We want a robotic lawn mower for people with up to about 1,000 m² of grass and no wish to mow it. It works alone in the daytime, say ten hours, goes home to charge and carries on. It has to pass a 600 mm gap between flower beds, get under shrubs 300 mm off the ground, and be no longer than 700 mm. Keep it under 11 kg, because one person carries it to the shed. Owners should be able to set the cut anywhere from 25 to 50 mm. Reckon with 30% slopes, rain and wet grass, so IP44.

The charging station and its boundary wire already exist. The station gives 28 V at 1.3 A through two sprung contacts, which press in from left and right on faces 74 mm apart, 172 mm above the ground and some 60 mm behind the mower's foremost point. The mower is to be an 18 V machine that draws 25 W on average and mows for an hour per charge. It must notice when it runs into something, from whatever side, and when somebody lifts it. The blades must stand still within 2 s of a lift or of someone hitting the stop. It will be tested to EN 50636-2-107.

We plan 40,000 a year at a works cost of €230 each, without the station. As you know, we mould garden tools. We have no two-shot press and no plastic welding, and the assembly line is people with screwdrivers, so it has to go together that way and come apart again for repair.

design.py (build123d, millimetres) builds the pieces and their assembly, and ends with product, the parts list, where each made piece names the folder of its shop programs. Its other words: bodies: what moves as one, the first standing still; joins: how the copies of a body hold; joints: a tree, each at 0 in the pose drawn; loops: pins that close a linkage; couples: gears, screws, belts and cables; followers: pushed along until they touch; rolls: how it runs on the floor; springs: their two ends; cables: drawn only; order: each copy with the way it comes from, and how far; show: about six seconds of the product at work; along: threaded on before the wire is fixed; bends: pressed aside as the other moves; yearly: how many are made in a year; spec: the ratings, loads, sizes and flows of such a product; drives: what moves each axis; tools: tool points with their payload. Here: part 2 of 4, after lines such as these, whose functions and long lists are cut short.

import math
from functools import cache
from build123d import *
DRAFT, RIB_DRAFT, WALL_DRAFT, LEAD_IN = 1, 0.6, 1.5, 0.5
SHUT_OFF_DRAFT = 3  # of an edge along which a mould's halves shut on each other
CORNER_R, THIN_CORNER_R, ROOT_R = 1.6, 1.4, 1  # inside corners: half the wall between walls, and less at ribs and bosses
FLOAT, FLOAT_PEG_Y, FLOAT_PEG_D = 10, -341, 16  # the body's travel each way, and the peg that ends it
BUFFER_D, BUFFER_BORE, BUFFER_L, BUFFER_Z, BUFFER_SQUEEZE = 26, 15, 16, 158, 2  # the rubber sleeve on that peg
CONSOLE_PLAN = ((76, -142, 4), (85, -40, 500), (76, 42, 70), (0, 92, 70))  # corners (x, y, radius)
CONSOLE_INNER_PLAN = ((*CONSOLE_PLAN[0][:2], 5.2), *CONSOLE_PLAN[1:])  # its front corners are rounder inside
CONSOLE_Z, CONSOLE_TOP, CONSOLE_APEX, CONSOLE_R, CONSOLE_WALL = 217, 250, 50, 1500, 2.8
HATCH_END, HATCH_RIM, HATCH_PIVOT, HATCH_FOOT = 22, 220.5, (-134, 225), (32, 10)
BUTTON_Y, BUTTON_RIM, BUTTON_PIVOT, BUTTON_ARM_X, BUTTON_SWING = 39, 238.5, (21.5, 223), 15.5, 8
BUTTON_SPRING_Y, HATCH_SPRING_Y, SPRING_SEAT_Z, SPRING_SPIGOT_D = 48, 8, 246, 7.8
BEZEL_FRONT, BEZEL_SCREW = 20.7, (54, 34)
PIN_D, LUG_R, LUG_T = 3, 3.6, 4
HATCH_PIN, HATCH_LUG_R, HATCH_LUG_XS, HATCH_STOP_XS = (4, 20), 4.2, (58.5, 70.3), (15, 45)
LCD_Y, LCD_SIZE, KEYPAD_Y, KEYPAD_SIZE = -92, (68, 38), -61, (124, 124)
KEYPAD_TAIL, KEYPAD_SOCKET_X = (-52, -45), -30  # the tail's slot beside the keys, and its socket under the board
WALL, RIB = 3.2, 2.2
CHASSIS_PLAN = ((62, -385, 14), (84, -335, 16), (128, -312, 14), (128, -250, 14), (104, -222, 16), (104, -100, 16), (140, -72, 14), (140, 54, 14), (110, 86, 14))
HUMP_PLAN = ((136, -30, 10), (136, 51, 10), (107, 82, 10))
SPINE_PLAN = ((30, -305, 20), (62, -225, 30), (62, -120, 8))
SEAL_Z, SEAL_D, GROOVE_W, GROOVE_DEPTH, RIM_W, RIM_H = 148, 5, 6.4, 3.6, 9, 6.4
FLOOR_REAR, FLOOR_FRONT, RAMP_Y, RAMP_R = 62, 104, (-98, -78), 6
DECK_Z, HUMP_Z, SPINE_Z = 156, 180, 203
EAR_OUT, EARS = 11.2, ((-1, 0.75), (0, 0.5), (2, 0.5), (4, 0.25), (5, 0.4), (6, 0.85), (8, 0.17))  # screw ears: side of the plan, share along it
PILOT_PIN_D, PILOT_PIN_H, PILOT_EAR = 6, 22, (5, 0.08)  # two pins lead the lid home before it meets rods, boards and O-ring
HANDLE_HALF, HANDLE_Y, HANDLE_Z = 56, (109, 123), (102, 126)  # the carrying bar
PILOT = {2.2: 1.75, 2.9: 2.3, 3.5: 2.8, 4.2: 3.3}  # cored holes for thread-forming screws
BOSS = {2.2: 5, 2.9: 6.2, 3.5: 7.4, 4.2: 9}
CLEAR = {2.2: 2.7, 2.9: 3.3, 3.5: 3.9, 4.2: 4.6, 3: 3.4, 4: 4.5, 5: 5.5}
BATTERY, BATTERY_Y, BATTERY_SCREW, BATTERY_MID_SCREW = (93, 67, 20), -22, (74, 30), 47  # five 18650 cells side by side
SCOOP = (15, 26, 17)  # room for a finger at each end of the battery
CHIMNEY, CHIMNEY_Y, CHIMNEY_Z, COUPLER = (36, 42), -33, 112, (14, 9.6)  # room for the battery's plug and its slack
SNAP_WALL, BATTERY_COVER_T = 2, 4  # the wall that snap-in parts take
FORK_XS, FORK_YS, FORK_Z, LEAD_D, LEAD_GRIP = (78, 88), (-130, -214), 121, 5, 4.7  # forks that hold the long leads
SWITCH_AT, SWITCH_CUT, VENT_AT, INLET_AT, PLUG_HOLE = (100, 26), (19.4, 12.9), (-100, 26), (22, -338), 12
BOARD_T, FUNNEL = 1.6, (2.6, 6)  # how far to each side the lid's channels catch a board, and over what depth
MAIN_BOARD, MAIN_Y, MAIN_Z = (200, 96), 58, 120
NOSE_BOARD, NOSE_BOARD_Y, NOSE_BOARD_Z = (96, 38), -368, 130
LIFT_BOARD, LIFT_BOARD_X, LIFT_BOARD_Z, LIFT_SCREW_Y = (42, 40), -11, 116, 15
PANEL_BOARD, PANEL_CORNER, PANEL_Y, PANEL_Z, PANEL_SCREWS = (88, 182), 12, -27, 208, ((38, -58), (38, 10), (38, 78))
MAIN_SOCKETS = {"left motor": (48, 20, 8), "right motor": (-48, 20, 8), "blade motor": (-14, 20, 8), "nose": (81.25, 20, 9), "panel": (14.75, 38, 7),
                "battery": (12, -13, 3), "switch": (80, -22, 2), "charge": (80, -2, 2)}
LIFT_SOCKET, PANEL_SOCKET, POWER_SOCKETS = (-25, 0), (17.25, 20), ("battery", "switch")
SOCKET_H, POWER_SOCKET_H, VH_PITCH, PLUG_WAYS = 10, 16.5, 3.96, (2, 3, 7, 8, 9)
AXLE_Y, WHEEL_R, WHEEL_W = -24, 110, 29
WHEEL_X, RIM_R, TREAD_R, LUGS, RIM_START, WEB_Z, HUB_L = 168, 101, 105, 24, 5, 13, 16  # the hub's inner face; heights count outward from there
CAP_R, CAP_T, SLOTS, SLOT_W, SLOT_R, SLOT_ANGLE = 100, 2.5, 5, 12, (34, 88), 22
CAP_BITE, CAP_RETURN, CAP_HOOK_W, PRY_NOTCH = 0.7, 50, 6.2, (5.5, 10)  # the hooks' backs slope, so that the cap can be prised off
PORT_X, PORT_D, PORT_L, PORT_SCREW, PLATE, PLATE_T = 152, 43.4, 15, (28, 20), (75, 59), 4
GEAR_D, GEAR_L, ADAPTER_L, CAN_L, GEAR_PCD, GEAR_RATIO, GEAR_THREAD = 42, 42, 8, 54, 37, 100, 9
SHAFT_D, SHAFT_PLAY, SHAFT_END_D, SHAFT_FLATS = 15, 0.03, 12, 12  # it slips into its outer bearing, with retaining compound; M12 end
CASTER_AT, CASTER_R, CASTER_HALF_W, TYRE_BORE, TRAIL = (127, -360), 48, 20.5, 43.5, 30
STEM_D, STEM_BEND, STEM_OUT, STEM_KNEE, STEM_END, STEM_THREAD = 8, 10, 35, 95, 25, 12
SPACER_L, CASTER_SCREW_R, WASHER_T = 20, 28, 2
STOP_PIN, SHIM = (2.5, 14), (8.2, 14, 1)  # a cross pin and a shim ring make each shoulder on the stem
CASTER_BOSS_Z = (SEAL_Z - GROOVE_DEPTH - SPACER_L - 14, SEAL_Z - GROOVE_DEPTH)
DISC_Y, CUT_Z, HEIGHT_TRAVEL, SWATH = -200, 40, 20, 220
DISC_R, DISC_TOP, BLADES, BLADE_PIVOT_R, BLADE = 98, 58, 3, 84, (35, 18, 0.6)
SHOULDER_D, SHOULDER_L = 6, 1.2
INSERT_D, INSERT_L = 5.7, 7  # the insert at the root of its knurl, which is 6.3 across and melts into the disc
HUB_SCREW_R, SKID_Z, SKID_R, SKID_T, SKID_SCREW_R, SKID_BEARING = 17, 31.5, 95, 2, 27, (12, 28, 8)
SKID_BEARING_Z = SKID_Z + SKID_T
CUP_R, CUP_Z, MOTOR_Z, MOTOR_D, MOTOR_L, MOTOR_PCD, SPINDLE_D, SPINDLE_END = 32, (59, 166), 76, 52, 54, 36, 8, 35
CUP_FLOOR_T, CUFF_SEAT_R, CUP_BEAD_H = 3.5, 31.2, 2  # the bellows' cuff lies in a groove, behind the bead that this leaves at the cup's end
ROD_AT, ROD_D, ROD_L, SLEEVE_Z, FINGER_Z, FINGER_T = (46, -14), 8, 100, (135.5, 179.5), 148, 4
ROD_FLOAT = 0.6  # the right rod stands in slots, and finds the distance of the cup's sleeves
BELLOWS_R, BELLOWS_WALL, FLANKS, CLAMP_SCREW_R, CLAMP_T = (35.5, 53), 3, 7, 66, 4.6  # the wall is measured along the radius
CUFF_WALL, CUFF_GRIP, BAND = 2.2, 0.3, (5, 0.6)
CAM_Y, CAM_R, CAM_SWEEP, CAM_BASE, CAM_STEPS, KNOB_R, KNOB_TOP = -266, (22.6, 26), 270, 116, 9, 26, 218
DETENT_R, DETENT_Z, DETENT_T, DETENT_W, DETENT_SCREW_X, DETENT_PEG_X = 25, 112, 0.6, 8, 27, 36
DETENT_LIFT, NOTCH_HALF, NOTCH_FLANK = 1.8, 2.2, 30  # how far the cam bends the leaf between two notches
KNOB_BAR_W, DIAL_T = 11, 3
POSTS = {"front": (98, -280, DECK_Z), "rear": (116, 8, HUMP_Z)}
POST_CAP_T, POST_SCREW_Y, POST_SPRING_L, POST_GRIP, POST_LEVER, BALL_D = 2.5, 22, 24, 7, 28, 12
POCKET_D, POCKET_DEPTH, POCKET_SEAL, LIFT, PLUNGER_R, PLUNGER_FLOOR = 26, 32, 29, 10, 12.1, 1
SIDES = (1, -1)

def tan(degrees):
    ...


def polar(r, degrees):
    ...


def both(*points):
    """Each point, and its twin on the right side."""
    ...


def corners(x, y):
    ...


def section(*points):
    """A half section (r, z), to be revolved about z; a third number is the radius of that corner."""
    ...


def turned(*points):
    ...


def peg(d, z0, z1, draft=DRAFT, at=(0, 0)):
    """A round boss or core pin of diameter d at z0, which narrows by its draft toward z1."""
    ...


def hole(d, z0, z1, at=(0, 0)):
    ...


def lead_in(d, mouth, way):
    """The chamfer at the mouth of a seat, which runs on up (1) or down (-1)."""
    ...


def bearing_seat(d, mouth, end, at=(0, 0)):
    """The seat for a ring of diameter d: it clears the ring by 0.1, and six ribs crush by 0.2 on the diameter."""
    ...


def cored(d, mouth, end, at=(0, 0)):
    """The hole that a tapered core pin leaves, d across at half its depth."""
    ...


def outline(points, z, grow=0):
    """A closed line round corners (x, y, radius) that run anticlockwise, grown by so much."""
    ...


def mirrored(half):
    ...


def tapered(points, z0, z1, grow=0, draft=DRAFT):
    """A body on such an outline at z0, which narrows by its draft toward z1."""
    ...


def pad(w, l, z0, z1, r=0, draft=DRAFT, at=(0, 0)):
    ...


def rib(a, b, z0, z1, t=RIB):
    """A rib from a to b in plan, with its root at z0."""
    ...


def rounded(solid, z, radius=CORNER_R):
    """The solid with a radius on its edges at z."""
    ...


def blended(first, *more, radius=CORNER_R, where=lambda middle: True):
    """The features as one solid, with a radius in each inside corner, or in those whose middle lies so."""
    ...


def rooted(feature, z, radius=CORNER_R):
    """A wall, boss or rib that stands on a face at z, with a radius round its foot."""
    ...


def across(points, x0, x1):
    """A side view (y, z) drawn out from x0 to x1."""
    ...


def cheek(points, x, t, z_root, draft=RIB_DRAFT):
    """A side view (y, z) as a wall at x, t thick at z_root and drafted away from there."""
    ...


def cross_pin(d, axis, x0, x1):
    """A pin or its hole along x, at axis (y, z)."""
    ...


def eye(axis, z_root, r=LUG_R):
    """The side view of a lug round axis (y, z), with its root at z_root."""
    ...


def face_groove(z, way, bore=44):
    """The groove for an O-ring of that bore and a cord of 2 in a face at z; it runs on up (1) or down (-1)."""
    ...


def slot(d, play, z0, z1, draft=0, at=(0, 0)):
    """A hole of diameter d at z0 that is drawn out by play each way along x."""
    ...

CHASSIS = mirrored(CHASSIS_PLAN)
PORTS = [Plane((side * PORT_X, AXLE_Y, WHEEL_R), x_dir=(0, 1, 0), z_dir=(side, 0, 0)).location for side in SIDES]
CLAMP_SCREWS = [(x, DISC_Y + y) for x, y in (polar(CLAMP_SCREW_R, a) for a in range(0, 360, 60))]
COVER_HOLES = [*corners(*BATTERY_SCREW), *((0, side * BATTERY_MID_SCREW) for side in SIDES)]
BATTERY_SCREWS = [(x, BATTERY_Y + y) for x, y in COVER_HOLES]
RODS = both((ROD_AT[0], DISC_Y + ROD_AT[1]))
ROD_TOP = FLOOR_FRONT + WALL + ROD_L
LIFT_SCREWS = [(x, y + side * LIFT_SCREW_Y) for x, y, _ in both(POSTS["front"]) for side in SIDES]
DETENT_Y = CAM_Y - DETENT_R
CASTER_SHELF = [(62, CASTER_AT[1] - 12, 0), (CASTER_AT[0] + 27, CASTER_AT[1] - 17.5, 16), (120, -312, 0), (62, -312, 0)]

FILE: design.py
def ear_places(ears=EARS):
    for side, share in ears:
        a, b = Vector(CHASSIS[side][:2]), Vector(CHASSIS[side + 1][:2])
        at = a + (b - a) * share + (b - a).normalized().cross(Vector(0, 0, 1)) * EAR_OUT
        yield from both((at.X, at.Y))


def tub_form(depth):
    """The lower chassis as a solid, so much under its outer face; its floor steps up over the disc and the casters."""
    (y0, y1), back = RAMP_Y, depth * 0.64
    floor = [(-420, FLOOR_FRONT + depth, 0), (y0 + back, FLOOR_FRONT + depth, CORNER_R + depth), (y1 + back, FLOOR_REAR + depth, RAMP_R - depth),
             (120, FLOOR_REAR + depth, 0), (120, 200, 0), (-420, 200, 0)]
    tub = (tapered(CHASSIS, SEAL_Z, FLOOR_REAR - 5, -depth, WALL_DRAFT) & Solid.extrude(Face(Plane.YZ * outline(floor, -200)), (400, 0, 0))).solid()
    bottom = [edge for face in tub.faces() if face.normal_at().Z < -0.3 for edge in face.edges()]
    return tub.fillet(CORNER_R + WALL - depth, [edge for edge in bottom if bottom.count(edge) == 1])


def board_guides(y, half, z_root, z_seat, z_end, funnel=False):
    """Two channels for an upright board, and two ribs on which its edge stops at z_seat. The mouths are chamfered, or open into funnels."""
    narrowing, (catch, depth) = 2 * abs(z_seat - z_root) * tan(RIB_DRAFT), FUNNEL if funnel else (0.8, 2)
    throat, lean = z_end + math.copysign(depth, z_root - z_end), math.degrees(math.atan2(catch, depth))
    channels = []
    for side in SIDES:
        at = (side * (half + 0.2 - 5), y)
        room = [pad(10 - narrowing, BOARD_T + 0.2 - narrowing, z_root, z_end, 0, -RIB_DRAFT, at), pad(10, BOARD_T + 0.2, throat, z_end, 0, -lean, at)]
        channels.append(pad(6.6 + funnel * 1.6, BOARD_T + 5 + funnel * 2.4, z_root, z_end, 0, RIB_DRAFT, (side * (half - 0.7 + funnel * 0.8), y)).cut(*room))
    return [*channels, *(rib((side * (half - 10), y - 4), (side * (half - 10), y + 4), z_root, z_seat) for side in SIDES)]


def rod_sockets(z_floor, z_mouth):
    """A hole for the left guide rod, and a slot for the right one."""
    return [peg(ROD_D + 0.1, z_floor, z_mouth, -0.5, RODS[0]), slot(ROD_D + 0.1, ROD_FLOAT, z_floor, z_mouth, -0.5, RODS[1])]


HANDLE_TOP = [(CHASSIS_PLAN[-1][1] + RIM_W - 1, SEAL_Z - 1), (HANDLE_Y[0], HANDLE_Z[1] - 3), (HANDLE_Y[1], HANDLE_Z[1] - 3)]


def handle():
    """The carrying bar on two cheeks; it is hollow from below, and fingers close round it."""
    (y0, y1), (low, top), wall = HANDLE_Y, HANDLE_Z, CHASSIS_PLAN[-1][1] - WALL
    shoulder, middle, side_view = top - 3, (0, (y0 + y1) / 2), [(wall, SEAL_Z - 1), *HANDLE_TOP[:2], (y0 + 2, top - 3), (y0 + 2, low), (wall, low - 10)]
    bar = pad(2 * HANDLE_HALF, y1 - y0, shoulder, low, 2, DRAFT, middle) + pad(2 * HANDLE_HALF, y1 - y0, shoulder, top, 2, 35, middle)
    cheeks = [cheek(side_view, side * (HANDLE_HALF - 4.5), 4, SEAL_Z) for side in SIDES]
    return [bar - rounded(pad(2 * HANDLE_HALF - 6, y1 - y0 - 6, low, top - WALL, 2.5, DRAFT, middle), top - WALL), *cheeks]


def tub_outside():
    """The tub with its rim, the caster bosses on their ribbed shelves, the carrying bar and the ports for the wheel drives, blended into each other."""
    (low, high), under_rim = CASTER_BOSS_Z, SEAL_Z - RIM_H
    ear = [tapered(CASTER_SHELF, high, under_rim), peg(27.6, high, low, 0.5, CASTER_AT), *(rib(CASTER_AT, end, high, low + 2, 3) for end in ((104, -320), (72, -348)))]
    port = [peg(50, 0, -PORT_L, -DRAFT), *(peg(BOSS[4.2], 0, -PORT_L, -DRAFT, at) for at in corners(*PORT_SCREW)),
            *(rib((0, 0), at, -PORT_L, -1) for at in corners(*PORT_SCREW)),
            *(rib((x, -PORT_SCREW[1]), (x, PORT_SCREW[1]), -PORT_L, -1) for x in (-PORT_SCREW[0] - 1, PORT_SCREW[0] + 1))]
    bar, *cheeks = handle()
    tub = blended(tub_form(0), tapered(CHASSIS, SEAL_Z, under_rim, RIM_W), *ear, *(feature.mirror(Plane.YZ) for feature in ear), *cheeks,
                  where=lambda middle: middle.Z < under_rim + 0.01)
    return blended(tub, bar, *(place * feature for place in PORTS for feature in port), radius=ROOT_R,
                   where=lambda middle: abs(middle.Y - AXLE_Y) < PLATE[0] / 2 and abs(middle.X) < PORT_X - PORT_L + WALL)


def battery_bay(wall):
    """The room for the battery, the two finger scoops and the chimney; or, with a wall round them, what stands on the floor."""
    thin = wall and 2.5  # the chimney's wall

    def room(size, top, r, wall, y=BATTERY_Y, roof=wall):
        return rounded(pad(size[0] + 2 * wall, size[1] + 2 * wall, FLOOR_REAR + wall, top + roof, r + wall, DRAFT, (0, y)), top + roof, CORNER_R + roof)
    top = FLOOR_REAR + BATTERY[2]
    chimney = pad(CHIMNEY[0] + 2 * thin, CHIMNEY[1] + 2 * thin, top, CHIMNEY_Z + (wall and SNAP_WALL), 3 + thin, DRAFT, (0, CHIMNEY_Y))
    return [room((BATTERY[0] + 1.6, BATTERY[1] + 1.6), top, 2.5, wall), room((BATTERY[0] + 2 * SCOOP[0], SCOOP[1]), FLOOR_REAR + SCOOP[2], 8, wall),
            rounded(chimney, CHIMNEY_Z + (wall and SNAP_WALL), THIN_CORNER_R + (wall and SNAP_WALL))]


def lead_fork(y):
    """A rib across the two long leads, with a slot that pinches each."""
    slots = [pad(LEAD_GRIP, 6, FORK_Z + 5, FORK_Z - LEAD_D / 2, 0, DRAFT, (x, y)) for x in FORK_XS]
    return rib((FORK_XS[0] - 6, y), (FORK_XS[1] + 6, y), FLOOR_FRONT + WALL, FORK_Z + 5).cut(*slots)


def make_lower_chassis():
    floor, rear_floor, shelf = FLOOR_FRONT + WALL, FLOOR_REAR + WALL, SEAL_Z - GROOVE_DEPTH
    low, high = CASTER_BOSS_Z
    guides = [*board_guides(MAIN_Y + BOARD_T / 2, MAIN_BOARD[0] / 2, rear_floor, MAIN_Z - MAIN_BOARD[1] / 2, rear_floor + 40),
              *(rib((x, MAIN_Y + 3), (x, CHASSIS_PLAN[-1][1] - WALL), rear_floor, rear_floor + 36) for x, _ in both((MAIN_BOARD[0] / 2 + 0.8, 0))),
              *board_guides(NOSE_BOARD_Y - BOARD_T / 2, NOSE_BOARD[0] / 2, floor, NOSE_BOARD_Z - NOSE_BOARD[1] / 2, floor + 20)]
    with BuildPart() as tub:
        add(tub_outside())
        # screw ears and pilot pins on the rim
        add([peg(BOSS[4.2], SEAL_Z, SEAL_Z - 17, RIB_DRAFT, at) for at in ear_places()])
        pin = turned((0, 0), (PILOT_PIN_D / 2, 0), (PILOT_PIN_D / 2 - 0.15, PILOT_PIN_H - 6), (1.2, PILOT_PIN_H), (0, PILOT_PIN_H))
        with Locations(*ear_places([PILOT_EAR])):
            add([peg(BOSS[4.2], SEAL_Z, SEAL_Z - RIM_H), Pos(0, 0, SEAL_Z) * pin])
            add(peg(3.2, SEAL_Z - RIM_H, SEAL_Z + 9), mode=Mode.SUBTRACT)
        add([tub_form(WALL), tapered(CHASSIS, SEAL_Z, shelf, GROOVE_W) - tapered(CHASSIS, SEAL_Z, shelf, 0, -DRAFT)], mode=Mode.SUBTRACT)
        # battery bay with its chimney, well of the motor cup, guides and bosses
        add([rooted(Compound(battery_bay(WALL)), rear_floor), *(peg(BOSS[3.5], rear_floor, FLOOR_REAR + 13, at=at) for at in BATTERY_SCREWS),
             rooted(peg(2 * CUP_R + 11, floor, floor + 6, at=(0, DISC_Y)), floor), *(peg(BOSS[3.5], floor, CAM_BASE - 0.6, at=at) for at in CLAMP_SCREWS),
             *(rooted(slot(14, ROD_FLOAT, floor, SLEEVE_Z[0] - HEIGHT_TRAVEL - 0.3, DRAFT, at), floor, ROOT_R) for at in RODS),
             *(rib((math.copysign(ROD_AT[0] + 5, x), y), (math.copysign(102, x), y), floor, floor + 7) for x, y in RODS),
             rib((-102, FORK_YS[0]), (102, FORK_YS[0]), floor, floor + 9), *(rib((x, FORK_YS[0]), (x, RAMP_Y[0] - 2), floor, floor + 9) for x in (-60, 60)),
             *(lead_fork(y) for y in FORK_YS), rooted(peg(18.7, floor, floor + 14, 0.5, (0, CAM_Y)), floor, ROOT_R),
             *(peg(BOSS[2.9] + 1, *span, at=(-DETENT_SCREW_X, DETENT_Y)) for span in ((floor, DETENT_Z), (FLOOR_FRONT, FLOOR_FRONT - 3.5))), peg(4, floor, DETENT_Z, at=(-DETENT_PEG_X, DETENT_Y)),
             peg(2.4, DETENT_Z, DETENT_Z + 2, 2, (-DETENT_PEG_X, DETENT_Y)),
             *(peg(BOSS[2.9], floor, LIFT_BOARD_Z, at=at) for at in LIFT_SCREWS), *guides])
        add([*battery_bay(0), pad(COUPLER[0] + 0.2, COUPLER[1] + 0.2, CHIMNEY_Z, CHIMNEY_Z + SNAP_WALL, 0, 0.5, (0, CHIMNEY_Y)),
             *(cored(PILOT[3.5], FLOOR_REAR, FLOOR_REAR + 10.5, at) for at in BATTERY_SCREWS),
             peg(2 * CUP_R + 5, FLOOR_FRONT, floor + 6, at=(0, DISC_Y)), *(cored(PILOT[3.5], FLOOR_FRONT, FLOOR_FRONT + 9.2, at) for at in CLAMP_SCREWS),
             *rod_sockets(floor, SLEEVE_Z[0]),
             rounded(peg(14, floor + 14, floor, at=(0, CAM_Y)), floor, ROOT_R),
             cored(PILOT[2.9], DETENT_Z, DETENT_Z - 9.4, (-DETENT_SCREW_X, DETENT_Y)),
             *(cored(PILOT[2.9], LIFT_BOARD_Z, LIFT_BOARD_Z - 8.6, at) for at in LIFT_SCREWS),
             *(cored(PILOT[4.2], SEAL_Z, SEAL_Z - 14.5, at) for at in ear_places()),
             pad(*SWITCH_CUT, FLOOR_REAR, rear_floor, 0, 0.5, SWITCH_AT), pad(26, 20, rear_floor, FLOOR_REAR + SNAP_WALL, 2, 10, SWITCH_AT), hole(PLUG_HOLE, FLOOR_REAR, rear_floor, VENT_AT),
             hole(PLUG_HOLE + 0.2, FLOOR_FRONT, floor, INLET_AT)], mode=Mode.SUBTRACT)
        with Locations(*both(CASTER_AT)):  # seats for bearings 608
            add([bearing_seat(22, low, low + 7), bearing_seat(22, high, high - 7), peg(19.8, high, low, 0.5),
                 lead_in(22, low, 1), lead_in(22, high, -1)], mode=Mode.SUBTRACT)
        with Locations(*PORTS):
            add([peg(PORT_D, 0, -PORT_L - 4, 0.5), *(cored(PILOT[4.2], 0, -12.7, at) for at in corners(*PORT_SCREW))], mode=Mode.SUBTRACT)
    return tub.part


def lid_form(depth):
    """The upper chassis as a solid, so much under its outer face: deck, rear hump, spine over the cutting unit, and the console's pedestal."""
    def step(plan, top, radius, grow=0):
        form = tapered(mirrored(plan), SEAL_Z, top - depth, grow - depth, WALL_DRAFT)
        return rounded(form, top - depth, radius) if radius else form
    steps = [step(CHASSIS_PLAN, DECK_Z, CORNER_R), step(HUMP_PLAN, HUMP_Z, CORNER_R + WALL - depth), step(SPINE_PLAN, SPINE_Z, CORNER_R + WALL - depth)]
    if depth:
        return blended(*steps, step(CONSOLE_INNER_PLAN, CONSOLE_Z, CORNER_R, 1.6))
    # outside, it has its rim, and the pedestal keeps the edge that the bezel stands on
    return blended(*steps, step(CONSOLE_PLAN, CONSOLE_Z, 0, 1.6), tapered(CHASSIS, SEAL_Z, SEAL_Z + WALL, RIM_W))


PANEL_SCREW_PLACES = [(x, PANEL_Y + y) for x, y in both(*PANEL_SCREWS)]
BUTTON_LUG_X = BUTTON_ARM_X + 1.7 + LUG_T / 2
KNOB_BORE, KNOB_COLLAR_Z = 16.3, SPINE_Z - 10


def make_upper_chassis():
    ceiling, roof, pocket = SPINE_Z - WALL, CONSOLE_Z - WALL, DECK_Z - POCKET_DEPTH
    guides = [*board_guides(MAIN_Y + BOARD_T / 2, MAIN_BOARD[0] / 2, HUMP_Z - WALL, MAIN_Z + MAIN_BOARD[1] / 2 + 0.2, HUMP_Z - 22, True),
              *board_guides(NOSE_BOARD_Y - BOARD_T / 2, NOSE_BOARD[0] / 2, DECK_Z - WALL, NOSE_BOARD_Z + NOSE_BOARD[1] / 2 + 0.2, DECK_Z - 17, True)]
    post_bosses = [(x, y + side * POST_SCREW_Y, z) for x, y, z in both(*POSTS.values()) for side in SIDES]
    hatch_y = HATCH_PIVOT[0]
    spigot = turned((0, 0), (SPRING_SPIGOT_D / 2, 0), (SPRING_SPIGOT_D / 2 - 0.03, 2.4), (3, 4.5), (0, 4.5))  # a spring's end coil is pressed over it
    r, top = FLOAT_PEG_D / 2, BUFFER_Z + BUFFER_L + 1
    float_peg = Pos(0, FLOAT_PEG_Y) * turned((0, DECK_Z), (r + 3.5, DECK_Z), (r + 1.5, BUFFER_Z), (r, BUFFER_Z), (r - 0.2, top - 1), (r - 1, top), (0, top))
    peg_ribs = [*(rib((x, NOSE_BOARD_Y + 6), (x, SPINE_PLAN[0][1] + 1), DECK_Z - WALL, DECK_Z - 12) for x in (-r, r)),
                *(rib((side * r, FLOAT_PEG_Y), (side * 50, FLOAT_PEG_Y), DECK_Z - WALL, DECK_Z - 10) for side in SIDES)]
    pilots = list(ear_places([PILOT_EAR]))
    with BuildPart() as lid:
        add([lid_form(0), *(peg(BOSS[4.2] + 1, SEAL_Z, SEAL_Z + WALL, at=at) for at in ear_places()),
             *(peg(PILOT_PIN_D + 7, SEAL_Z, SEAL_Z + WALL, at=at) for at in pilots)])
        add(lid_form(WALL), mode=Mode.SUBTRACT)
        # inside: pockets of the lifting posts, the knob's bearing, bosses and board guides
        add([*(rooted(rounded(peg(POCKET_D + 5.4, DECK_Z - WALL, pocket - 2.5, RIB_DRAFT, at[:2]), pocket - 2.5, THIN_CORNER_R + 2.5), DECK_Z - WALL) for at in both(POSTS["front"])),
             *(peg(BOSS[3.5], z - WALL, z - 14, at=(x, y)) for x, y, z in post_bosses),
             rooted(peg(24.4, ceiling, KNOB_COLLAR_Z, at=(0, CAM_Y)), ceiling),
             *(peg(BOSS[2.2], roof, PANEL_Z + BOARD_T, at=at) for at in PANEL_SCREW_PLACES), *guides, *peg_ribs])
        # outside: sockets of the guide rods, hinge lugs, the open hatch's stops, the springs' spigots and the peg that ends the body's travel
        add([*(slot(ROD_D + 6, ROD_FLOAT, SPINE_Z, ROD_TOP + 3.3, DRAFT, at) for at in RODS),
             *(cheek(eye(HATCH_PIVOT, CONSOLE_Z, HATCH_LUG_R), side * x, LUG_T, CONSOLE_Z) for side in SIDES for x in HATCH_LUG_XS),
             rib((-55, hatch_y + 1), (55, hatch_y + 1), CONSOLE_Z, HATCH_PIVOT[1] + 3),
             *(rib((side * x, hatch_y - 15), (side * x, hatch_y - 6), SPINE_Z, CONSOLE_Z, 3) for side in SIDES for x in HATCH_STOP_XS),
             *(cheek(eye(BUTTON_PIVOT, CONSOLE_Z), side * BUTTON_LUG_X, LUG_T, CONSOLE_Z) for side in SIDES),
             *(Pos(0, y, CONSOLE_Z) * spigot for y in (BUTTON_SPRING_Y, HATCH_SPRING_Y)), float_peg])
        add([*(rounded(peg(POCKET_D, DECK_Z, pocket, RIB_DRAFT, at[:2]), pocket, THIN_CORNER_R) for at in both(POSTS["front"])),
             *(Pos(*at[:2]) * face_groove(DECK_Z, -1, POCKET_SEAL) for at in both(POSTS["front"])),
             peg(PILOT_PIN_D + 0.2, SEAL_Z + WALL, SEAL_Z, -2, pilots[0]), slot(PILOT_PIN_D + 0.2, ROD_FLOAT, SEAL_Z + WALL, SEAL_Z, -2, pilots[1]),
             *(cored(PILOT[3.5], z, z - 11.6, (x, y)) for x, y, z in post_bosses), *(hole(CLEAR[4.2], SEAL_Z, SEAL_Z + WALL, at) for at in ear_places()),
             *rod_sockets(ROD_TOP + 0.3, ceiling), *(slot(ROD_D + 2.4, ROD_FLOAT, ceiling, ceiling + 2, 40, at) for at in RODS),
             *(peg(3.4, roof, CONSOLE_Z + 2, at=(0, y)) for y in (BUTTON_SPRING_Y, HATCH_SPRING_Y)), cored(KNOB_BORE, KNOB_COLLAR_Z + 3, SPINE_Z, (0, CAM_Y)),
             hole(19.2, KNOB_COLLAR_Z, KNOB_COLLAR_Z + 3, (0, CAM_Y)), peg(20.4, KNOB_COLLAR_Z, KNOB_COLLAR_Z + 1.2, 30, (0, CAM_Y)),
             *(cored(PILOT[2.2], PANEL_Z + BOARD_T, CONSOLE_Z - 1.6, at) for at in PANEL_SCREW_PLACES),
             *(hole(CLEAR[3.5], roof, CONSOLE_Z, at) for at in both(BEZEL_SCREW)),
             pad(LCD_SIZE[0] + 2, LCD_SIZE[1] + 2, roof, CONSOLE_Z, 1, DRAFT, (0, LCD_Y)), pad(3, 14, roof, CONSOLE_Z, 1, DRAFT, KEYPAD_TAIL),
             peg(FLOAT_PEG_D - 5.6, DECK_Z - WALL, top - 3, 0.5, (0, FLOAT_PEG_Y)),
             *(cross_pin(HATCH_PIN[0] - 0.04, HATCH_PIVOT, side * 56, side * 80) for side in SIDES),
             cross_pin(PIN_D - 0.04, BUTTON_PIVOT, -30, 30)], mode=Mode.SUBTRACT)
        with Locations((0, CAM_Y)):  # a tick for each step of the cutting height
            with PolarLocations(KNOB_R + 6, CAM_STEPS, 90 - CAM_SWEEP / 2, CAM_SWEEP, endpoint=True):
                add(pad(5, 1.4, SPINE_Z, SPINE_Z - 0.5, 0, 10), mode=Mode.SUBTRACT)
    return lid.part


PAD_T, PAD_SQUEEZE, PAD_R, GASKET_R = 3, 1, 2, 6
PAD_SIZE, GASKET_WINDOW, GASKET_SIZE = (60, 20), *((BATTERY[0] + 2 * SCOOP[0] + grow, BATTERY[1] + grow) for grow in (2, 14))


def make_battery_cover():
    seat, under = FLOOR_REAR - PAD_T + PAD_SQUEEZE, FLOOR_REAR - BATTERY_COVER_T
    x, y = BATTERY_SCREW[0] - 7, BATTERY_MID_SCREW - 8
    with BuildPart() as cover:
        add(pad(2 * BATTERY_SCREW[0] + 14, 2 * BATTERY_MID_SCREW + 13, FLOOR_REAR, under, 8))
        # ribs under the gasket, and across the middle
        add([tapered(mirrored(((x + 1, -y - 1, 6), (x + 1, y + 1, 6))), under, under - 4) - tapered(mirrored(((x - 1, 1 - y, 4), (x - 1, y - 1, 4))), under, under - 4, 0, -DRAFT),
             *(rib((at, -y), (at, y), under, under - 3.8, 1.8) for at in (-x / 3, x / 3))])
        add([pad(GASKET_SIZE[0] + 1, GASKET_SIZE[1] + 1, FLOOR_REAR, seat, 6.5), *(hole(CLEAR[3.5], under, FLOOR_REAR, at) for at in COVER_HOLES)], mode=Mode.SUBTRACT)
        add(pad(PAD_SIZE[0] + 4, PAD_SIZE[1] + 4, seat, seat + 1.2, 4) - pad(*PAD_SIZE, seat, seat + 1.2, PAD_R, -10))  # rim round the pad
    return cover.part


def make_battery_gasket():
    """Closed-cell foam round the bay's mouth, inside the screws; the cover squeezes it by a third."""
    with BuildPart() as gasket:
        with BuildSketch():
            RectangleRounded(*GASKET_SIZE, GASKET_R)
            RectangleRounded(*GASKET_WINDOW, PAD_R, mode=Mode.SUBTRACT)
        extrude(amount=PAD_T)
    return gasket.part


def make_battery_pad():
    """Foam that presses the battery up into its bay."""
    with BuildPart() as foam:
        with BuildSketch():
            RectangleRounded(*PAD_SIZE, PAD_R)
        extrude(amount=PAD_T)
    return foam.part


def make_board(size, holes=(), shift=0, corner=2, hole_d=3.2):
    with BuildPart() as board:
        with BuildSketch():
            with Locations((shift, 0)):
                RectangleRounded(*size, corner)
            if holes:
                with Locations(*holes):
                    Circle(hole_d / 2, mode=Mode.SUBTRACT)
        extrude(amount=BOARD_T)
    return board.part


def make_main_board():
    pins = [(x + VH_PITCH * (k - (ways - 1) / 2), y + 0.5) for x, y, ways in map(MAIN_SOCKETS.get, POWER_SOCKETS) for k in range(ways)]
    return make_board(MAIN_BOARD, pins, hole_d=1.7)


def make_nose_board():
    return make_board(NOSE_BOARD)


def make_lift_board():
    return make_board(LIFT_BOARD, [(0, side * LIFT_SCREW_Y) for side in SIDES], LIFT_BOARD_X)


def make_panel_board():
    return make_board(PANEL_BOARD, both(*PANEL_SCREWS), corner=PANEL_CORNER, hole_d=CLEAR[2.2])


# ---------------------------------------------------------------- wheel drives; z points outward along the axle
GEAR_SCREWS = [polar(GEAR_PCD / 2, a) for a in (45, 135, 225, 315)]
BEARING_SEAT_Z, SEAL_SEAT_Z, PLATE_HUB_L, GEAR_DOWEL = 2, 9.5, 14.5, (0, GEAR_PCD / 2)
WHEEL_SEAT = WHEEL_X - PORT_X
WHEEL_FACE = RIM_START + WHEEL_W
WHEEL_PARTING = RIM_START + WHEEL_W / 2


def make_motor_plate():
    with BuildPart() as plate:
        add([pad(*PLATE, -8.5, PLATE_T, 8), peg(29.2, PLATE_T, PLATE_HUB_L)])
        add([rounded(pad(PLATE[0] - 5.6, PLATE[1] - 5.6, -8.5, 0, 5.2), 0, THIN_CORNER_R), face_groove(0, 1),
             bearing_seat(24, BEARING_SEAT_Z - 1, BEARING_SEAT_Z + 5), cored(21.6, BEARING_SEAT_Z + 5, SEAL_SEAT_Z), peg(24.3, 0, BEARING_SEAT_Z, 2),
             hole(24, SEAL_SEAT_Z, PLATE_HUB_L), lead_in(24, PLATE_HUB_L, -1),  # bearing 6802 and shaft seal 15 x 24 x 5
             *(hole(CLEAR[3], 0, PLATE_T, at) for at in GEAR_SCREWS), *(hole(CLEAR[4.2], 0, PLATE_T, at) for at in corners(*PORT_SCREW))], mode=Mode.SUBTRACT)
        add(peg(2.9, 0, -2.5, 5, GEAR_DOWEL))  # clocks the gearmotor
    return plate.part

ADAPTER_Z, CAN_Z, MOTOR_END = -GEAR_L, -GEAR_L - ADAPTER_L, -GEAR_L - ADAPTER_L - CAN_L
RING_GEAR_BORE = 33


def flatted(d, flats, z0, z1):
    return hole(d, z0, z1) & pad(flats, 2 * d, z0, z1, 0, 0)


def make_wheel():
    with BuildPart() as wheel:
        revolve(section((0, 0), (10.3, 0), (10.45, WEB_Z, CORNER_R), (22, WEB_Z, THIN_CORNER_R), (22.2, 2), (24.2, 2), (24.4, WEB_Z, THIN_CORNER_R),
                        (RIM_R - 3.2, WEB_Z, CORNER_R), (RIM_R - 3, RIM_START), (RIM_R - 0.2, RIM_START), (RIM_R, WHEEL_PARTING),
                        (RIM_R - 0.2, WHEEL_FACE), (RIM_R - 3, WHEEL_FACE), (RIM_R - 3.2, HUB_L, CORNER_R), (0, HUB_L)), Axis.Z)
        with PolarLocations(0, 2 * SLOTS, 18):
            add([rib((9.5, 0), (RIM_R - 2, 0), WEB_Z, RIM_START + 0.5), rib((9.5, 0), (23, 0), WEB_Z, 2.5)])
        with PolarLocations(SLOT_R[1] + 2.3, SLOTS):  # windows for the cap's hooks
            add(pad(4.6, 7, WEB_Z, HUB_L, 0, -DRAFT), mode=Mode.SUBTRACT)
        add(flatted(SHAFT_D + 0.1, SHAFT_FLATS + 0.1, 0, HUB_L), mode=Mode.SUBTRACT)
    return wheel.part


def make_tread():
    with BuildPart() as tread:
        revolve(section((RIM_R - 0.2, RIM_START), (TREAD_R - 0.5, RIM_START), (TREAD_R, WHEEL_PARTING), (TREAD_R - 0.5, WHEEL_FACE),
                        (RIM_R - 0.2, WHEEL_FACE), (RIM_R, WHEEL_PARTING)), Axis.Z)
        for start, edge in ((0, RIM_START), (180 / LUGS, WHEEL_FACE)):  # two staggered rows of lugs
            lug = [(RIM_R + 2, -4, 0), (WHEEL_R, -2.4, 0.8), (WHEEL_R, 2.4, 0.8), (RIM_R + 2, 4, 0)]
            with PolarLocations(0, LUGS, start):
                add(tapered(lug, WHEEL_PARTING, edge, 0, WALL_DRAFT))
    return tread.part


def make_wheel_cap():
    top, (inner, outer), catch, back = WHEEL_FACE + CAP_T, SLOT_R, WEB_Z - 0.1, CAP_BITE / tan(CAP_RETURN)
    with BuildPart() as cap:
        revolve(section((0, top + 1), (26, top + 1), (29, top), (CAP_R - 2, top), (CAP_R - 0.02, top - 1.2),
                        (CAP_R, WHEEL_FACE), (RIM_R - 3.4, WHEEL_FACE), (RIM_R - 3.5, WHEEL_FACE - 4),
                        (RIM_R - 5.2, WHEEL_FACE - 4), (RIM_R - 5.3, WHEEL_FACE), (28, WHEEL_FACE), (25, WHEEL_FACE + 1), (0, WHEEL_FACE + 1)), Axis.Z)
        with PolarLocations((inner + outer) / 2, SLOTS):
            add(pad(outer - inner + 3.6, SLOT_W + 3.6, WHEEL_FACE, WHEEL_FACE - 4, 4.8))
        with PolarLocations(0, SLOTS):  # a tapered hook at the end of each slot
            add(Rot(0, 0, -90) * cheek([(outer + 0.1, WHEEL_FACE), (outer + 2, WHEEL_FACE), (outer + 1.7, catch - 4), (outer + 0.5, catch - 4),
                                        (outer - CAP_BITE, catch - back - 0.5), (outer - CAP_BITE, catch - back), (outer + 0.05, catch)], 0, CAP_HOOK_W, WHEEL_FACE, SHUT_OFF_DRAFT))
        with PolarLocations((inner + outer) / 2, SLOTS):
            add(pad(outer - inner + 0.4, SLOT_W, top + 1, WHEEL_FACE - 4, 3), mode=Mode.SUBTRACT)
        with PolarLocations(CAP_R, 1, 180 / SLOTS):  # a notch for a screwdriver
            add([pad(2 * PRY_NOTCH[0], PRY_NOTCH[1], WHEEL_FACE, end, 1, -DRAFT) for end in (top + 1, WHEEL_FACE - 5)], mode=Mode.SUBTRACT)
    return cap.part


# ---------------------------------------------------------------- casters
STEM_PATH = ((0, 0, CASTER_BOSS_Z[1] - 0.1), (0, 0, STEM_KNEE), (STEM_OUT, 0, STEM_KNEE), (STEM_OUT, TRAIL, CASTER_R), (-STEM_END, TRAIL, CASTER_R))
TYRE_HALF = CASTER_HALF_W - 2.6
# Under the swivel bearing and beside the wheel; each pin lies in the plane where the stem's bending strains nothing.
STOP_PINS = [Plane((0, 0, CASTER_BOSS_Z[0] - SHIM[2] - STOP_PIN[0] / 2), z_dir=(1, 0, 0)), Plane((CASTER_HALF_W + SHIM[2] + STOP_PIN[0] / 2, TRAIL, CASTER_R), z_dir=(0, 1, 0))]


def make_caster_stem():
    with BuildPart() as stem:
        with BuildLine() as path:
            FilletPolyline(*STEM_PATH, radius=STEM_BEND)
        with BuildSketch(Plane.XY.offset(STEM_PATH[0][2])):
            Circle(STEM_D / 2)
        sweep(path=path.wire())
        with Locations(STEM_PATH[0]):  # tapped M5
            add(turned((0, 0), (2.5, 0), (2.5, -STEM_THREAD), (2.1, -STEM_THREAD), (2.1, -STEM_THREAD - 3), (0, -STEM_THREAD - 4.3)), mode=Mode.SUBTRACT)
        add([pin * hole(STOP_PIN[0], -STEM_D, STEM_D) for pin in STOP_PINS], mode=Mode.SUBTRACT)
    return stem.part


def make_caster_half():
    """Two of these, face to face, make a wheel: each has three bosses and three screw wells."""
    w = CASTER_HALF_W
    with BuildPart() as half:
        revolve(section((TYRE_BORE - 2.2, 0), (TYRE_BORE + 0.1, 0), (TYRE_BORE + 0.3, TYRE_HALF), (TYRE_BORE + 2.2, TYRE_HALF), (TYRE_BORE + 2.15, w),
                        (9.8, w), (9.6, w - 9.5), (13.4, w - 9.5), (13.6, TYRE_HALF, THIN_CORNER_R), (TYRE_BORE - 2.4, TYRE_HALF, THIN_CORNER_R)), Axis.Z)
        add([bearing_seat(22, w, w - 7), lead_in(22, w, -1)], mode=Mode.SUBTRACT)  # for a bearing 608
        with PolarLocations(CASTER_SCREW_R, 3):
            add(rooted(peg(BOSS[3.5], TYRE_HALF, 0, RIB_DRAFT), TYRE_HALF, THIN_CORNER_R))
            add(cored(PILOT[3.5], 0, TYRE_HALF - 0.5), mode=Mode.SUBTRACT)
        with PolarLocations(CASTER_SCREW_R, 3, 60):
            add(rooted(peg(12, TYRE_HALF, 0, RIB_DRAFT), TYRE_HALF, THIN_CORNER_R))
            add([peg(8, w, 3, RIB_DRAFT), hole(CLEAR[3.5], 0, 3)], mode=Mode.SUBTRACT)
    return half.part


def make_caster_tyre():
    with BuildPart() as tyre:
        with BuildSketch(Plane.XZ):
            with BuildLine():
                ThreePointArc((CASTER_R - 2, -TYRE_HALF), (CASTER_R, 0), (CASTER_R - 2, TYRE_HALF))
                Polyline((CASTER_R - 2, TYRE_HALF), (TYRE_BORE - 0.7, TYRE_HALF), (TYRE_BORE - 0.9, 0), (TYRE_BORE - 0.7, -TYRE_HALF), (CASTER_R - 2, -TYRE_HALF))
            make_face()
        revolve(axis=Axis.Z)
    return tyre.part


# ---------------------------------------------------------------- the cutting unit; heights are those over the ground
MOTOR_SCREWS = [polar(MOTOR_PCD / 2, a) for a in (45, 135, 225, 315)]
HUB_SCREWS = [polar(HUB_SCREW_R, a) for a in (60, 180, 300)]
SKID_SCREWS = [polar(SKID_SCREW_R, a) for a in (45, 135, 225, 315)]
BLADE_ANGLES = [360 * k / BLADES for k in range(BLADES)]
BLADE_TIP = math.sqrt((SWATH / 2) ** 2 - (BLADE[1] / 2) ** 2) - BLADE_PIVOT_R
BLADE_BEVEL, SLEEVE_BORE = 18, 8.3
BELLOWS_FLANGE_Z, CUFF_Z = FLOOR_FRONT - 2, (CUP_Z[0] + CUP_BEAD_H, CUP_Z[0] + CUP_BEAD_H + BAND[0] + 3)


def make_motor_cup():
    (low, top), lean = CUP_Z, tan(0.5) * 1.05
    reach = DISC_Y - CAM_Y - CAM_R[0] + 2.5
    x, y = ROD_AT
    with BuildPart() as cup:
        add([blended(peg(2 * CUP_R, low, top, -0.52), tapered(mirrored(((20, -36, 25), (x + 13, y - 3, 7.5), (24, 36, 28))), top, top - 3)),
             *(peg(14, top, end, 0.5, at) for at in both(ROD_AT) for end in SLEEVE_Z), *(rib((0, 0), at, top, SLEEVE_Z[0] + 2) for at in both(ROD_AT))])
        revolve(section((CUFF_SEAT_R, CUFF_Z[0]), (CUP_R + 1, CUFF_Z[0] - 0.1), (CUP_R + 1, CUFF_Z[1] + 1.2), (CUFF_SEAT_R, CUFF_Z[1] + 0.2)), Axis.Z, mode=Mode.SUBTRACT)
        # the finger that rides on the height cam
        tip = [(x, FINGER_Z + FINGER_T / 2 + z) for x, z in (polar(FINGER_T / 2, a) for a in range(180, 361, 20))]
        add(Solid.make_loft([Wire.make_polygon([(x, -y - (z - top) * lean * (y > CUP_R), z) for x, z in [(-FINGER_T / 2 - 0.16, top),
            *tip, (FINGER_T / 2 + 0.16, top)]]) for y in (CUP_R - 2, reach)], ruled=True))
        add([rounded(peg(2 * CUP_R - 5.6, MOTOR_Z, top, -0.52), MOTOR_Z), rounded(peg(2 * CUP_R - 5.4, low, MOTOR_Z - CUP_FLOOR_T, 0.52), MOTOR_Z - CUP_FLOOR_T),
             face_groove(MOTOR_Z, -1), hole(22.1, low, MOTOR_Z), *(hole(CLEAR[4], low, MOTOR_Z, at) for at in MOTOR_SCREWS),
             *(hole(SLEEVE_BORE, *SLEEVE_Z, at) for at in both(ROD_AT))], mode=Mode.SUBTRACT)
    return cup.part


FOLD_PITCH, FOLD_R = (BELLOWS_FLANGE_Z - 3.5 - CUFF_Z[1]) / FLANKS, (BELLOWS_R[0], BELLOWS_R[1] - BELLOWS_WALL)
BELLOWS_LINE = [*((CUFF_SEAT_R - CUFF_GRIP, z) for z in CUFF_Z), *((FOLD_R[k % 2], CUFF_Z[1] + k * FOLD_PITCH) for k in range(1, FLANKS + 1)), (FOLD_R[1], FLOOR_FRONT)]


def make_bellows():
    """Its flanks are 0.9 thick: about 2 N stretch it to the lowest cut, against the cutting unit's weight of 10 N."""
    outer, top, line = BELLOWS_R[1], BELLOWS_FLANGE_Z, BELLOWS_LINE
    back = [(r + (BELLOWS_WALL if k else CUFF_WALL), z) for k, (r, z) in enumerate(line[:-1])]
    back.insert(1, (back[0][0], CUFF_Z[1] - 0.3))
    with BuildPart() as bellows:
        revolve(section(*line, (outer + 6, FLOOR_FRONT), (outer + 6, top), (back[-1][0], top - 0.2), *back[::-1]), Axis.Z)
    return bellows.part


def make_bellows_ring():
    """Its bead presses a quarter into the bellows' flange; the skirt keeps it stiff between the screws."""
    r, top, low, seat, bead = BELLOWS_R[1], FLOOR_FRONT, FLOOR_FRONT - CLAMP_T, BELLOWS_FLANGE_Z - 0.25, BELLOWS_FLANGE_Z + 0.5
    with BuildPart() as ring:
        revolve(section((r + 0.5, low), (r + 7, low), (r + 7.1, top - 8), (r + 8.9, top - 8), (r + 9.1, top), (r + 6.8, top), (r + 6.7, seat),
                        (r + 4.4, seat), (r + 4.1, bead), (r + 2.9, bead), (r + 2.6, seat), (r + 0.6, seat)), Axis.Z)
        with PolarLocations(CLAMP_SCREW_R, len(CLAMP_SCREWS)):
            add(peg(11, top, low))
            add(hole(CLEAR[3.5], low, top), mode=Mode.SUBTRACT)
    return ring.part


KNOB_SEAT, KNOB_SQUARE = SPINE_Z + 8.5, 9.4
NOTCH_DEPTH = NOTCH_HALF * tan(NOTCH_FLANK)


def knob_drive(grow=0):
    """The square that drives the cam; one corner is rounder, so that the pointer goes on one way only."""
    half = KNOB_SQUARE / 2
    return tapered([(half, -half, 0.8), (half, half, 3), (-half, half, 0.8), (-half, -half, 0.8)], SPINE_Z + 0.6, KNOB_SEAT, grow, 0.5)


def make_height_cam():
    """A drum whose edge is a helical ramp; the cup's finger lies on it toward +y. Nine notches underneath take the detent."""
    (inner, outer), base, floor = CAM_R, CAM_BASE, FLOOR_FRONT + WALL
    rise, half = 2 * HEIGHT_TRAVEL / CAM_SWEEP, CAM_SWEEP / 2 + 5.4
    ramp_z = FINGER_Z + FINGER_T / 2 * (1 - math.hypot(1, math.degrees(rise) / inner)) - 0.02

    def over_ramp(angle):
        z, lean = ramp_z - angle * rise, angle / half * 0.7
        return Rot(0, 0, 90 + angle) * Wire.make_polygon([(inner - 3, 0, z), (outer + 3, 0, z), (outer + 3, lean, z + 60), (inner - 3, lean, z + 60)])
    with BuildPart() as cam:
        revolve(section((inner - 3, base + 2), (outer + 3, base + 2), (outer + 3, base + 3), (outer + 0.4, base + 3, ROOT_R), (outer - 0.15, FINGER_Z + 29),
                        (inner + 0.45, FINGER_Z + 29), (inner - 0.1, base + 3, ROOT_R), (inner - 3, base + 3)), Axis.Z)
        add(Solid.make_loft([over_ramp(half * k / 12) for k in range(-12, 13)]), mode=Mode.SUBTRACT)
        revolve(section((9.5, floor, ROOT_R), (11.8, floor), (12, base, CORNER_R), (31, base), (30.95, base + 3), (12, base + 3, CORNER_R),
                        (11.3, KNOB_COLLAR_Z - 0.2), (8.04, KNOB_COLLAR_Z - 0.2), (7.93, SPINE_Z + 0.6),
                        (0, SPINE_Z + 0.6), (0, SPINE_Z - 2),
                        (5.3, SPINE_Z - 2), (5.45, KNOB_COLLAR_Z - 3), (8.7, KNOB_COLLAR_Z - 3)), Axis.Z)
        add(knob_drive())
        add(cored(PILOT[3.5], KNOB_SEAT, KNOB_SEAT - 8), mode=Mode.SUBTRACT)
        with PolarLocations(0, CAM_STEPS, -90 - CAM_SWEEP / 2, CAM_SWEEP, endpoint=True):
            add(across([(-NOTCH_HALF, base), (NOTCH_HALF, base), (0, base + NOTCH_DEPTH)], DETENT_R - 5, DETENT_R + 5), mode=Mode.SUBTRACT)
    return cam.part


def make_knob():
    """A flat dial with a hollow bar across it: finger and thumb reach down beside the bar."""
    low, top, dial = SPINE_Z + 0.6, KNOB_TOP, SPINE_Z + 0.6 + DIAL_T

    def bar(depth):
        end = KNOB_R + 1 - depth
        brow = [(-end, low), (end, low), (end, top - 4.5 - depth), (end - 5, top - 1.5 - depth), (10, top - depth), (-10, top - depth), (5 - end, top - 1.5 - depth), (-end, top - 4.5 - depth)]
        return pad(KNOB_BAR_W - 2 * depth, 2 * (KNOB_R - 1 - depth), low, top, 4 - depth, 2) & across(brow, -KNOB_R, KNOB_R)
    with BuildPart() as knob:
        revolve(section((0, low), (KNOB_R, low), (KNOB_R - 0.1, dial - 1), (KNOB_R - 1, dial), (8.9, dial), (8.5, top - 1), (7.5, top), (0, top)), Axis.Z)
        add(bar(0))
        add(tapered([(2.2, KNOB_R - 1, 0), (0, KNOB_R + 2.8, 0.6), (-2.2, KNOB_R - 1, 0)], low, dial - 1))  # pointer
        add([bar(2.6) - peg(17, low, top, -DRAFT), knob_drive(0.06), hole(CLEAR[3.5], KNOB_SEAT, top), peg(10.8, KNOB_SEAT + 2.5, top, -2)], mode=Mode.SUBTRACT)
    return knob.part


DETENT_BEND, DETENT_TAIL = 4 * DETENT_T, 3.2
DETENT_NOSE = CAM_BASE + DETENT_LIFT - DETENT_Z  # the free crest, over the leaf's underside; a notch holds it 1 lower
DETENT_PEAK = DETENT_NOSE - DETENT_T + (DETENT_BEND + DETENT_T / 2) * (math.sqrt(2) - 1)


def make_detent_spring():
    """A leaf with a V at its tip; the crest of the V lies over the origin. The cam drags the crest away from the root as it raises the cut."""
    peak = DETENT_PEAK
    with BuildPart() as leaf:
        with BuildSketch(Plane.XZ):
            with BuildLine() as middle:
                FilletPolyline((DETENT_PEG_X + 4, DETENT_T / 2), (peak, DETENT_T / 2), (0, peak + DETENT_T / 2),
                               (-DETENT_TAIL, peak + DETENT_T / 2 - DETENT_TAIL), radius=DETENT_BEND + DETENT_T / 2)
            trace(line_width=DETENT_T)
        extrude(amount=DETENT_W / 2, both=True)
        add([hole(CLEAR[2.9], 0, 1, (DETENT_SCREW_X, 0)), hole(2.6, 0, 1, (DETENT_PEG_X, 0))], mode=Mode.SUBTRACT)
    return leaf.part


HUB_TOP, HUB_PILOT_D, HUB_BORE, HUB_FLAT = MOTOR_Z - 7, 15, SPINDLE_D + 0.05, 3.25


def make_hub():
    low, seat = SKID_BEARING_Z + 0.2, SKID_BEARING_Z + SKID_BEARING[2]
    with BuildPart() as hub:
        revolve(section((0, low), (5.7, low), (6, low + 0.3), (6, seat), (HUB_PILOT_D / 2 - 0.3, seat),
                        (HUB_PILOT_D / 2, DISC_TOP), (22, DISC_TOP),  # seat for a bearing 6001
                        (21.92, DISC_TOP + 3), (8, DISC_TOP + 3), (7.2, DISC_TOP + 3.8), (7, HUB_TOP), (0, HUB_TOP)), Axis.Z)
        add([hole(HUB_BORE, low, HUB_TOP) - pad(4, 12, low, HUB_TOP, 0, 0, (HUB_FLAT + 2, 0)),
             *(hole(CLEAR[3.5], DISC_TOP, DISC_TOP + 3, at) for at in HUB_SCREWS)], mode=Mode.SUBTRACT)
    return hub.part


def make_disc():
    pads, top = CUT_Z + SHOULDER_L, DISC_TOP
    under = pads + 1.2
    with BuildPart() as disc:
        revolve(section((HUB_PILOT_D / 2 + 0.08, top), (24, top), (66, under + 3), (DISC_R - 2.8, under + 3),
                        (DISC_R - 2.6, under + 7), (DISC_R - 0.12, under + 7), (DISC_R, under),
                        (65.5, under), (23.5, top - 3), (HUB_PILOT_D / 2 + 0.08, top - 3)), Axis.Z)
        add([peg(BOSS[3.5], top - 3, top - 10, at=at) for at in HUB_SCREWS])
        with PolarLocations(0, 2 * BLADES, 30):
            add(rib((52, 0), (DISC_R - 1.5, 0), under + 2.9, under + 6.5) - peg(130, under - 1, under + 3, 0))
        with PolarLocations(BLADE_PIVOT_R, BLADES):
            add([peg(15, under, pads, 10), peg(13, under + 3, pads + INSERT_L + 3)])
            add(hole(INSERT_D - 0.06, pads, pads + INSERT_L + 0.6), mode=Mode.SUBTRACT)  # for a brass insert M4
        add([cored(PILOT[3.5], top - 10, top, at) for at in HUB_SCREWS], mode=Mode.SUBTRACT)
    return disc.part


def make_blade():
    length, width, t = BLADE
    with BuildPart() as blade:
        with BuildSketch(Plane.YZ.offset(BLADE_TIP - length)):
            Trapezoid(width, t, BLADE_BEVEL, align=(Align.CENTER, Align.MIN))
        extrude(amount=length)
        Hole(SHOULDER_D / 2 + 0.2)
    return blade.part


BLADE_SCREW_HEAD, BLADE_SCREW_L = (11, 2.4), 7.4


def make_blade_screw():
    """Shoulder screw M4; its origin is the face that the blade lies on."""
    d, h = BLADE_SCREW_HEAD
    with BuildPart() as screw:
        revolve(section((0, -h), (d / 2 - 0.8, -h), (d / 2, -h + 0.8), (d / 2, 0), (SHOULDER_D / 2, 0), (SHOULDER_D / 2, SHOULDER_L), (1.78, SHOULDER_L),
                        (1.78, SHOULDER_L + 0.7), (2, SHOULDER_L + 0.9), (2, BLADE_SCREW_L), (0, BLADE_SCREW_L)), Axis.Z)
        with BuildSketch(Plane.XY.offset(-h)):
            RegularPolygon(2.5 / 2, 6, major_radius=False)
        extrude(amount=2, mode=Mode.SUBTRACT)
    return screw.part


def make_skid_hub():
    """A spoked ring that backs the skid plate out to its screws."""
    low, (_, outside, width) = SKID_BEARING_Z, SKID_BEARING
    top = low + width + 3
    with BuildPart() as hub:
        add([peg(outside + 6, low, top), peg(2 * SKID_SCREW_R + 2.8, low, top - 2.5) - peg(2 * SKID_SCREW_R - 2.8, low, top, -DRAFT),
             *(peg(BOSS[2.9], low, top - 2, at=at) for at in SKID_SCREWS)])
        with PolarLocations(0, 2 * len(SKID_SCREWS)):
            add(rib((0, 0), (SKID_SCREW_R, 0), low, top - 3, 2.6))
        add([bearing_seat(outside, low, low + width), lead_in(outside, low, 1), peg(outside - 3, low + width, top, 1),  # for a bearing 6001, which the skid plate shuts in
             *(cored(PILOT[2.9], low, top, at) for at in SKID_SCREWS)], mode=Mode.SUBTRACT)
    return hub.part


SKID_HOLES = [(SKID_BEARING[1] - 3, (0, 0)), *((CLEAR[2.9], at) for at in SKID_SCREWS), *((12, polar(BLADE_PIVOT_R, a)) for a in BLADE_ANGLES)]


def make_skid_plate():
    with BuildPart() as plate:
        with BuildSketch():
            Circle(SKID_R)
            for d, at in SKID_HOLES:
                with Locations(at):
                    Circle(d / 2, mode=Mode.SUBTRACT)
        extrude(amount=SKID_T)
    return plate.part


# ---------------------------------------------------------------- bought parts
def make_tapping_screw(d, length):
    head, high = 1.89 * d, 0.83 * d
    with BuildPart() as screw:
        revolve(section((0, -length), (0.1 * d, -length), (d / 2, 0.8 * d - length), (d / 2, 0), (head / 2, 0),
                        (head / 2, 0.58 * high), (0.34 * head, high), (0, high)), Axis.Z)
        with BuildSketch(Plane.XY.offset(high)):
            RegularPolygon(0.45 * d, 6)
        extrude(amount=-high / 2, mode=Mode.SUBTRACT)
    return screw.part


def make_socket_screw(d, length, button=True):
    head = [(0.95 * d, 0), (0.95 * d, 0.08 * d), (0.86 * d, 0.22 * d), (0.39 * d, 0.55 * d)] if button else [(0.917 * d, 0), (0.917 * d, 0.9 * d), (0.83 * d, d)]
    with BuildPart() as screw:
        revolve(section((0, -length), (0.39 * d, -length), (d / 2, 0.12 * d - length), (d / 2, 0), *head, (0, head[-1][1])), Axis.Z)
        with BuildSketch(Plane.XY.offset(head[-1][1])):
            RegularPolygon((0.31 if button else 0.417) * d, 6, major_radius=False)
        extrude(amount=-0.55 * head[-1][1], mode=Mode.SUBTRACT)
    return screw.part


def make_turned(*points):
    with BuildPart() as part:
        revolve(section(*points), Axis.Z)
    return part.part


def make_washer(bore, outside, t, z=0):
    return make_turned((bore / 2, z), (outside / 2, z), (outside / 2, z + t), (bore / 2, z + t))


def make_dowel(d, length, edge=0.1):
    return make_turned((0, 0), (d / 2 - edge * d, 0), (d / 2, edge * d), (d / 2, length - edge * d), (d / 2 - edge * d, length), (0, length))


def make_bearing(bore, outside, width):
    """The inner ring and the outer ring with its seals."""
    split, r = (bore + 0.32 * (outside - bore)) / 2, outside / 2
    rim = r - 0.11 * (outside - bore)
    return (make_washer(bore, 2 * split, width),
            make_turned((split + 0.05, 0.3), (rim, 0.3), (rim, 0), (r, 0), (r, width), (rim, width), (rim, width - 0.3), (split + 0.05, width - 0.3)))


def make_insert():
    return make_turned((2.4, 0), (INSERT_D / 2, 0), (INSERT_D / 2, INSERT_L - 0.5), (INSERT_D / 2 - 0.3, INSERT_L), (2, INSERT_L), (2, 1.2), (2.1, 1.1))


def make_shaft_seal():
    """As it comes: its jacket is 0.2 over its size, and its lips are 0.4 under."""
    return make_turned((7.3, 0), (12.1, 0), (12.1, 5), (7.3, 5), (7.8, 3.5), (10.5, 3.5), (10.5, 1.5), (7.8, 1.5))


def make_lock_washer():
    return make_turned((3.96, 0), (6, 0), (7.5, 0.9), (7.5, 1.3), (6, 0.4), (4.4, 0.4), (3.96, 1.2))


def make_o_ring(bore, cord):
    with BuildPart() as ring:
        Torus((bore + cord) / 2, cord / 2)
    return ring.part


def make_wheel_nut():
    with BuildPart() as nut:
        with BuildSketch():
            RegularPolygon(9, 6, major_radius=False)
            Circle(SHAFT_END_D / 2, mode=Mode.SUBTRACT)
        extrude(amount=10.8)
        add(turned((0, 0), (9, 0), (10.5, 1.2), (10.5, 9.6), (9, 10.8), (0, 10.8)), mode=Mode.INTERSECT)
        add(turned((SHAFT_END_D / 2, 10.8), (8.45, 10.8), (8.45, 13.1), (7.2, 14.4), (SHAFT_END_D / 2, 14.4)))  # collar with the nylon ring
    return nut.part


def make_seal_cord():
    path = outline(CHASSIS, SEAL_Z - GROOVE_DEPTH + SEAL_D / 2, GROOVE_W / 2)
    with BuildPart() as cord:
        sweep(Face(Wire.make_circle(SEAL_D / 2, Plane(path @ 0, z_dir=path % 0))), path)
    return cord.part


# The gearmotor comes built up; it runs from the gearbox's face at z = 0 back into the chassis; the teeth are left off
SHAFT_TIP, STAGES, PINION_Z = WHEEL_SEAT + HUB_L + 18, (-10.1, -20.1, -30.1), (-40, -33.4)


def make_gearbox():
    r, bore = GEAR_D / 2, RING_GEAR_BORE / 2
    with BuildPart() as gearbox:
        revolve(section((SHAFT_D / 2 + 0.05, 0), (10.8, 0), (10.8, BEARING_SEAT_Z), (11.95, BEARING_SEAT_Z), (11.95, 0), (r, 0),
                        (r, ADAPTER_Z), (bore, ADAPTER_Z), (bore, -10), (SHAFT_D / 2 + 0.05, -10)), Axis.Z)
        add([*(hole(3, 0, -GEAR_THREAD, at) for at in GEAR_SCREWS), hole(3, 0, -4, GEAR_DOWEL)], mode=Mode.SUBTRACT)
    return gearbox.part


def make_gearbox_output():
    """The output shaft with the carriers and planets of its three stages."""
    with BuildPart() as output:
        shoulder = WHEEL_SEAT + HUB_L - 0.1  # the nut squeezes the wheel's hub by 0.1, and then bears on steel
        add([hole(SHAFT_D - SHAFT_PLAY, STAGES[0], WHEEL_SEAT), flatted(SHAFT_D - SHAFT_PLAY, SHAFT_FLATS, WHEEL_SEAT, shoulder), hole(SHAFT_END_D - 0.02, shoulder, SHAFT_TIP)])
        r, end = SHAFT_D / 2, SHAFT_END_D / 2  # chamfers lead the seal's lip and the nut
        add([turned((r - 0.45, shoulder), (r + 0.45, shoulder), (r + 0.45, shoulder - 2.5)), turned((end - 1, SHAFT_TIP), (end + 1, SHAFT_TIP), (end + 1, SHAFT_TIP - 2))], mode=Mode.SUBTRACT)
        for z in STAGES:
            add(hole(30, z, z - 3))
            with PolarLocations(10.4, 4):
                add([hole(11.6, z - 3.4, z - 9.6), hole(4, z, z - 10)])
    return output.part


def make_wheel_motor():
    """The can, with the adapter ring that joins it to the gearbox."""
    r = GEAR_D / 2
    with BuildPart() as motor:
        revolve(section((2.55, CAN_Z + 3), (RING_GEAR_BORE / 2, CAN_Z + 3), (RING_GEAR_BORE / 2, ADAPTER_Z), (r - 0.4, ADAPTER_Z), (r - 0.4, CAN_Z), (r, CAN_Z),
                        (r, MOTOR_END + 1.5), (r - 1.5, MOTOR_END), (0, MOTOR_END), (0, MOTOR_END + 2), (2.55, MOTOR_END + 2),
                        (2.55, MOTOR_END + 8), (10, MOTOR_END + 8), (10, CAN_Z - 7), (2.55, CAN_Z - 7)), Axis.Z)
    return motor.part
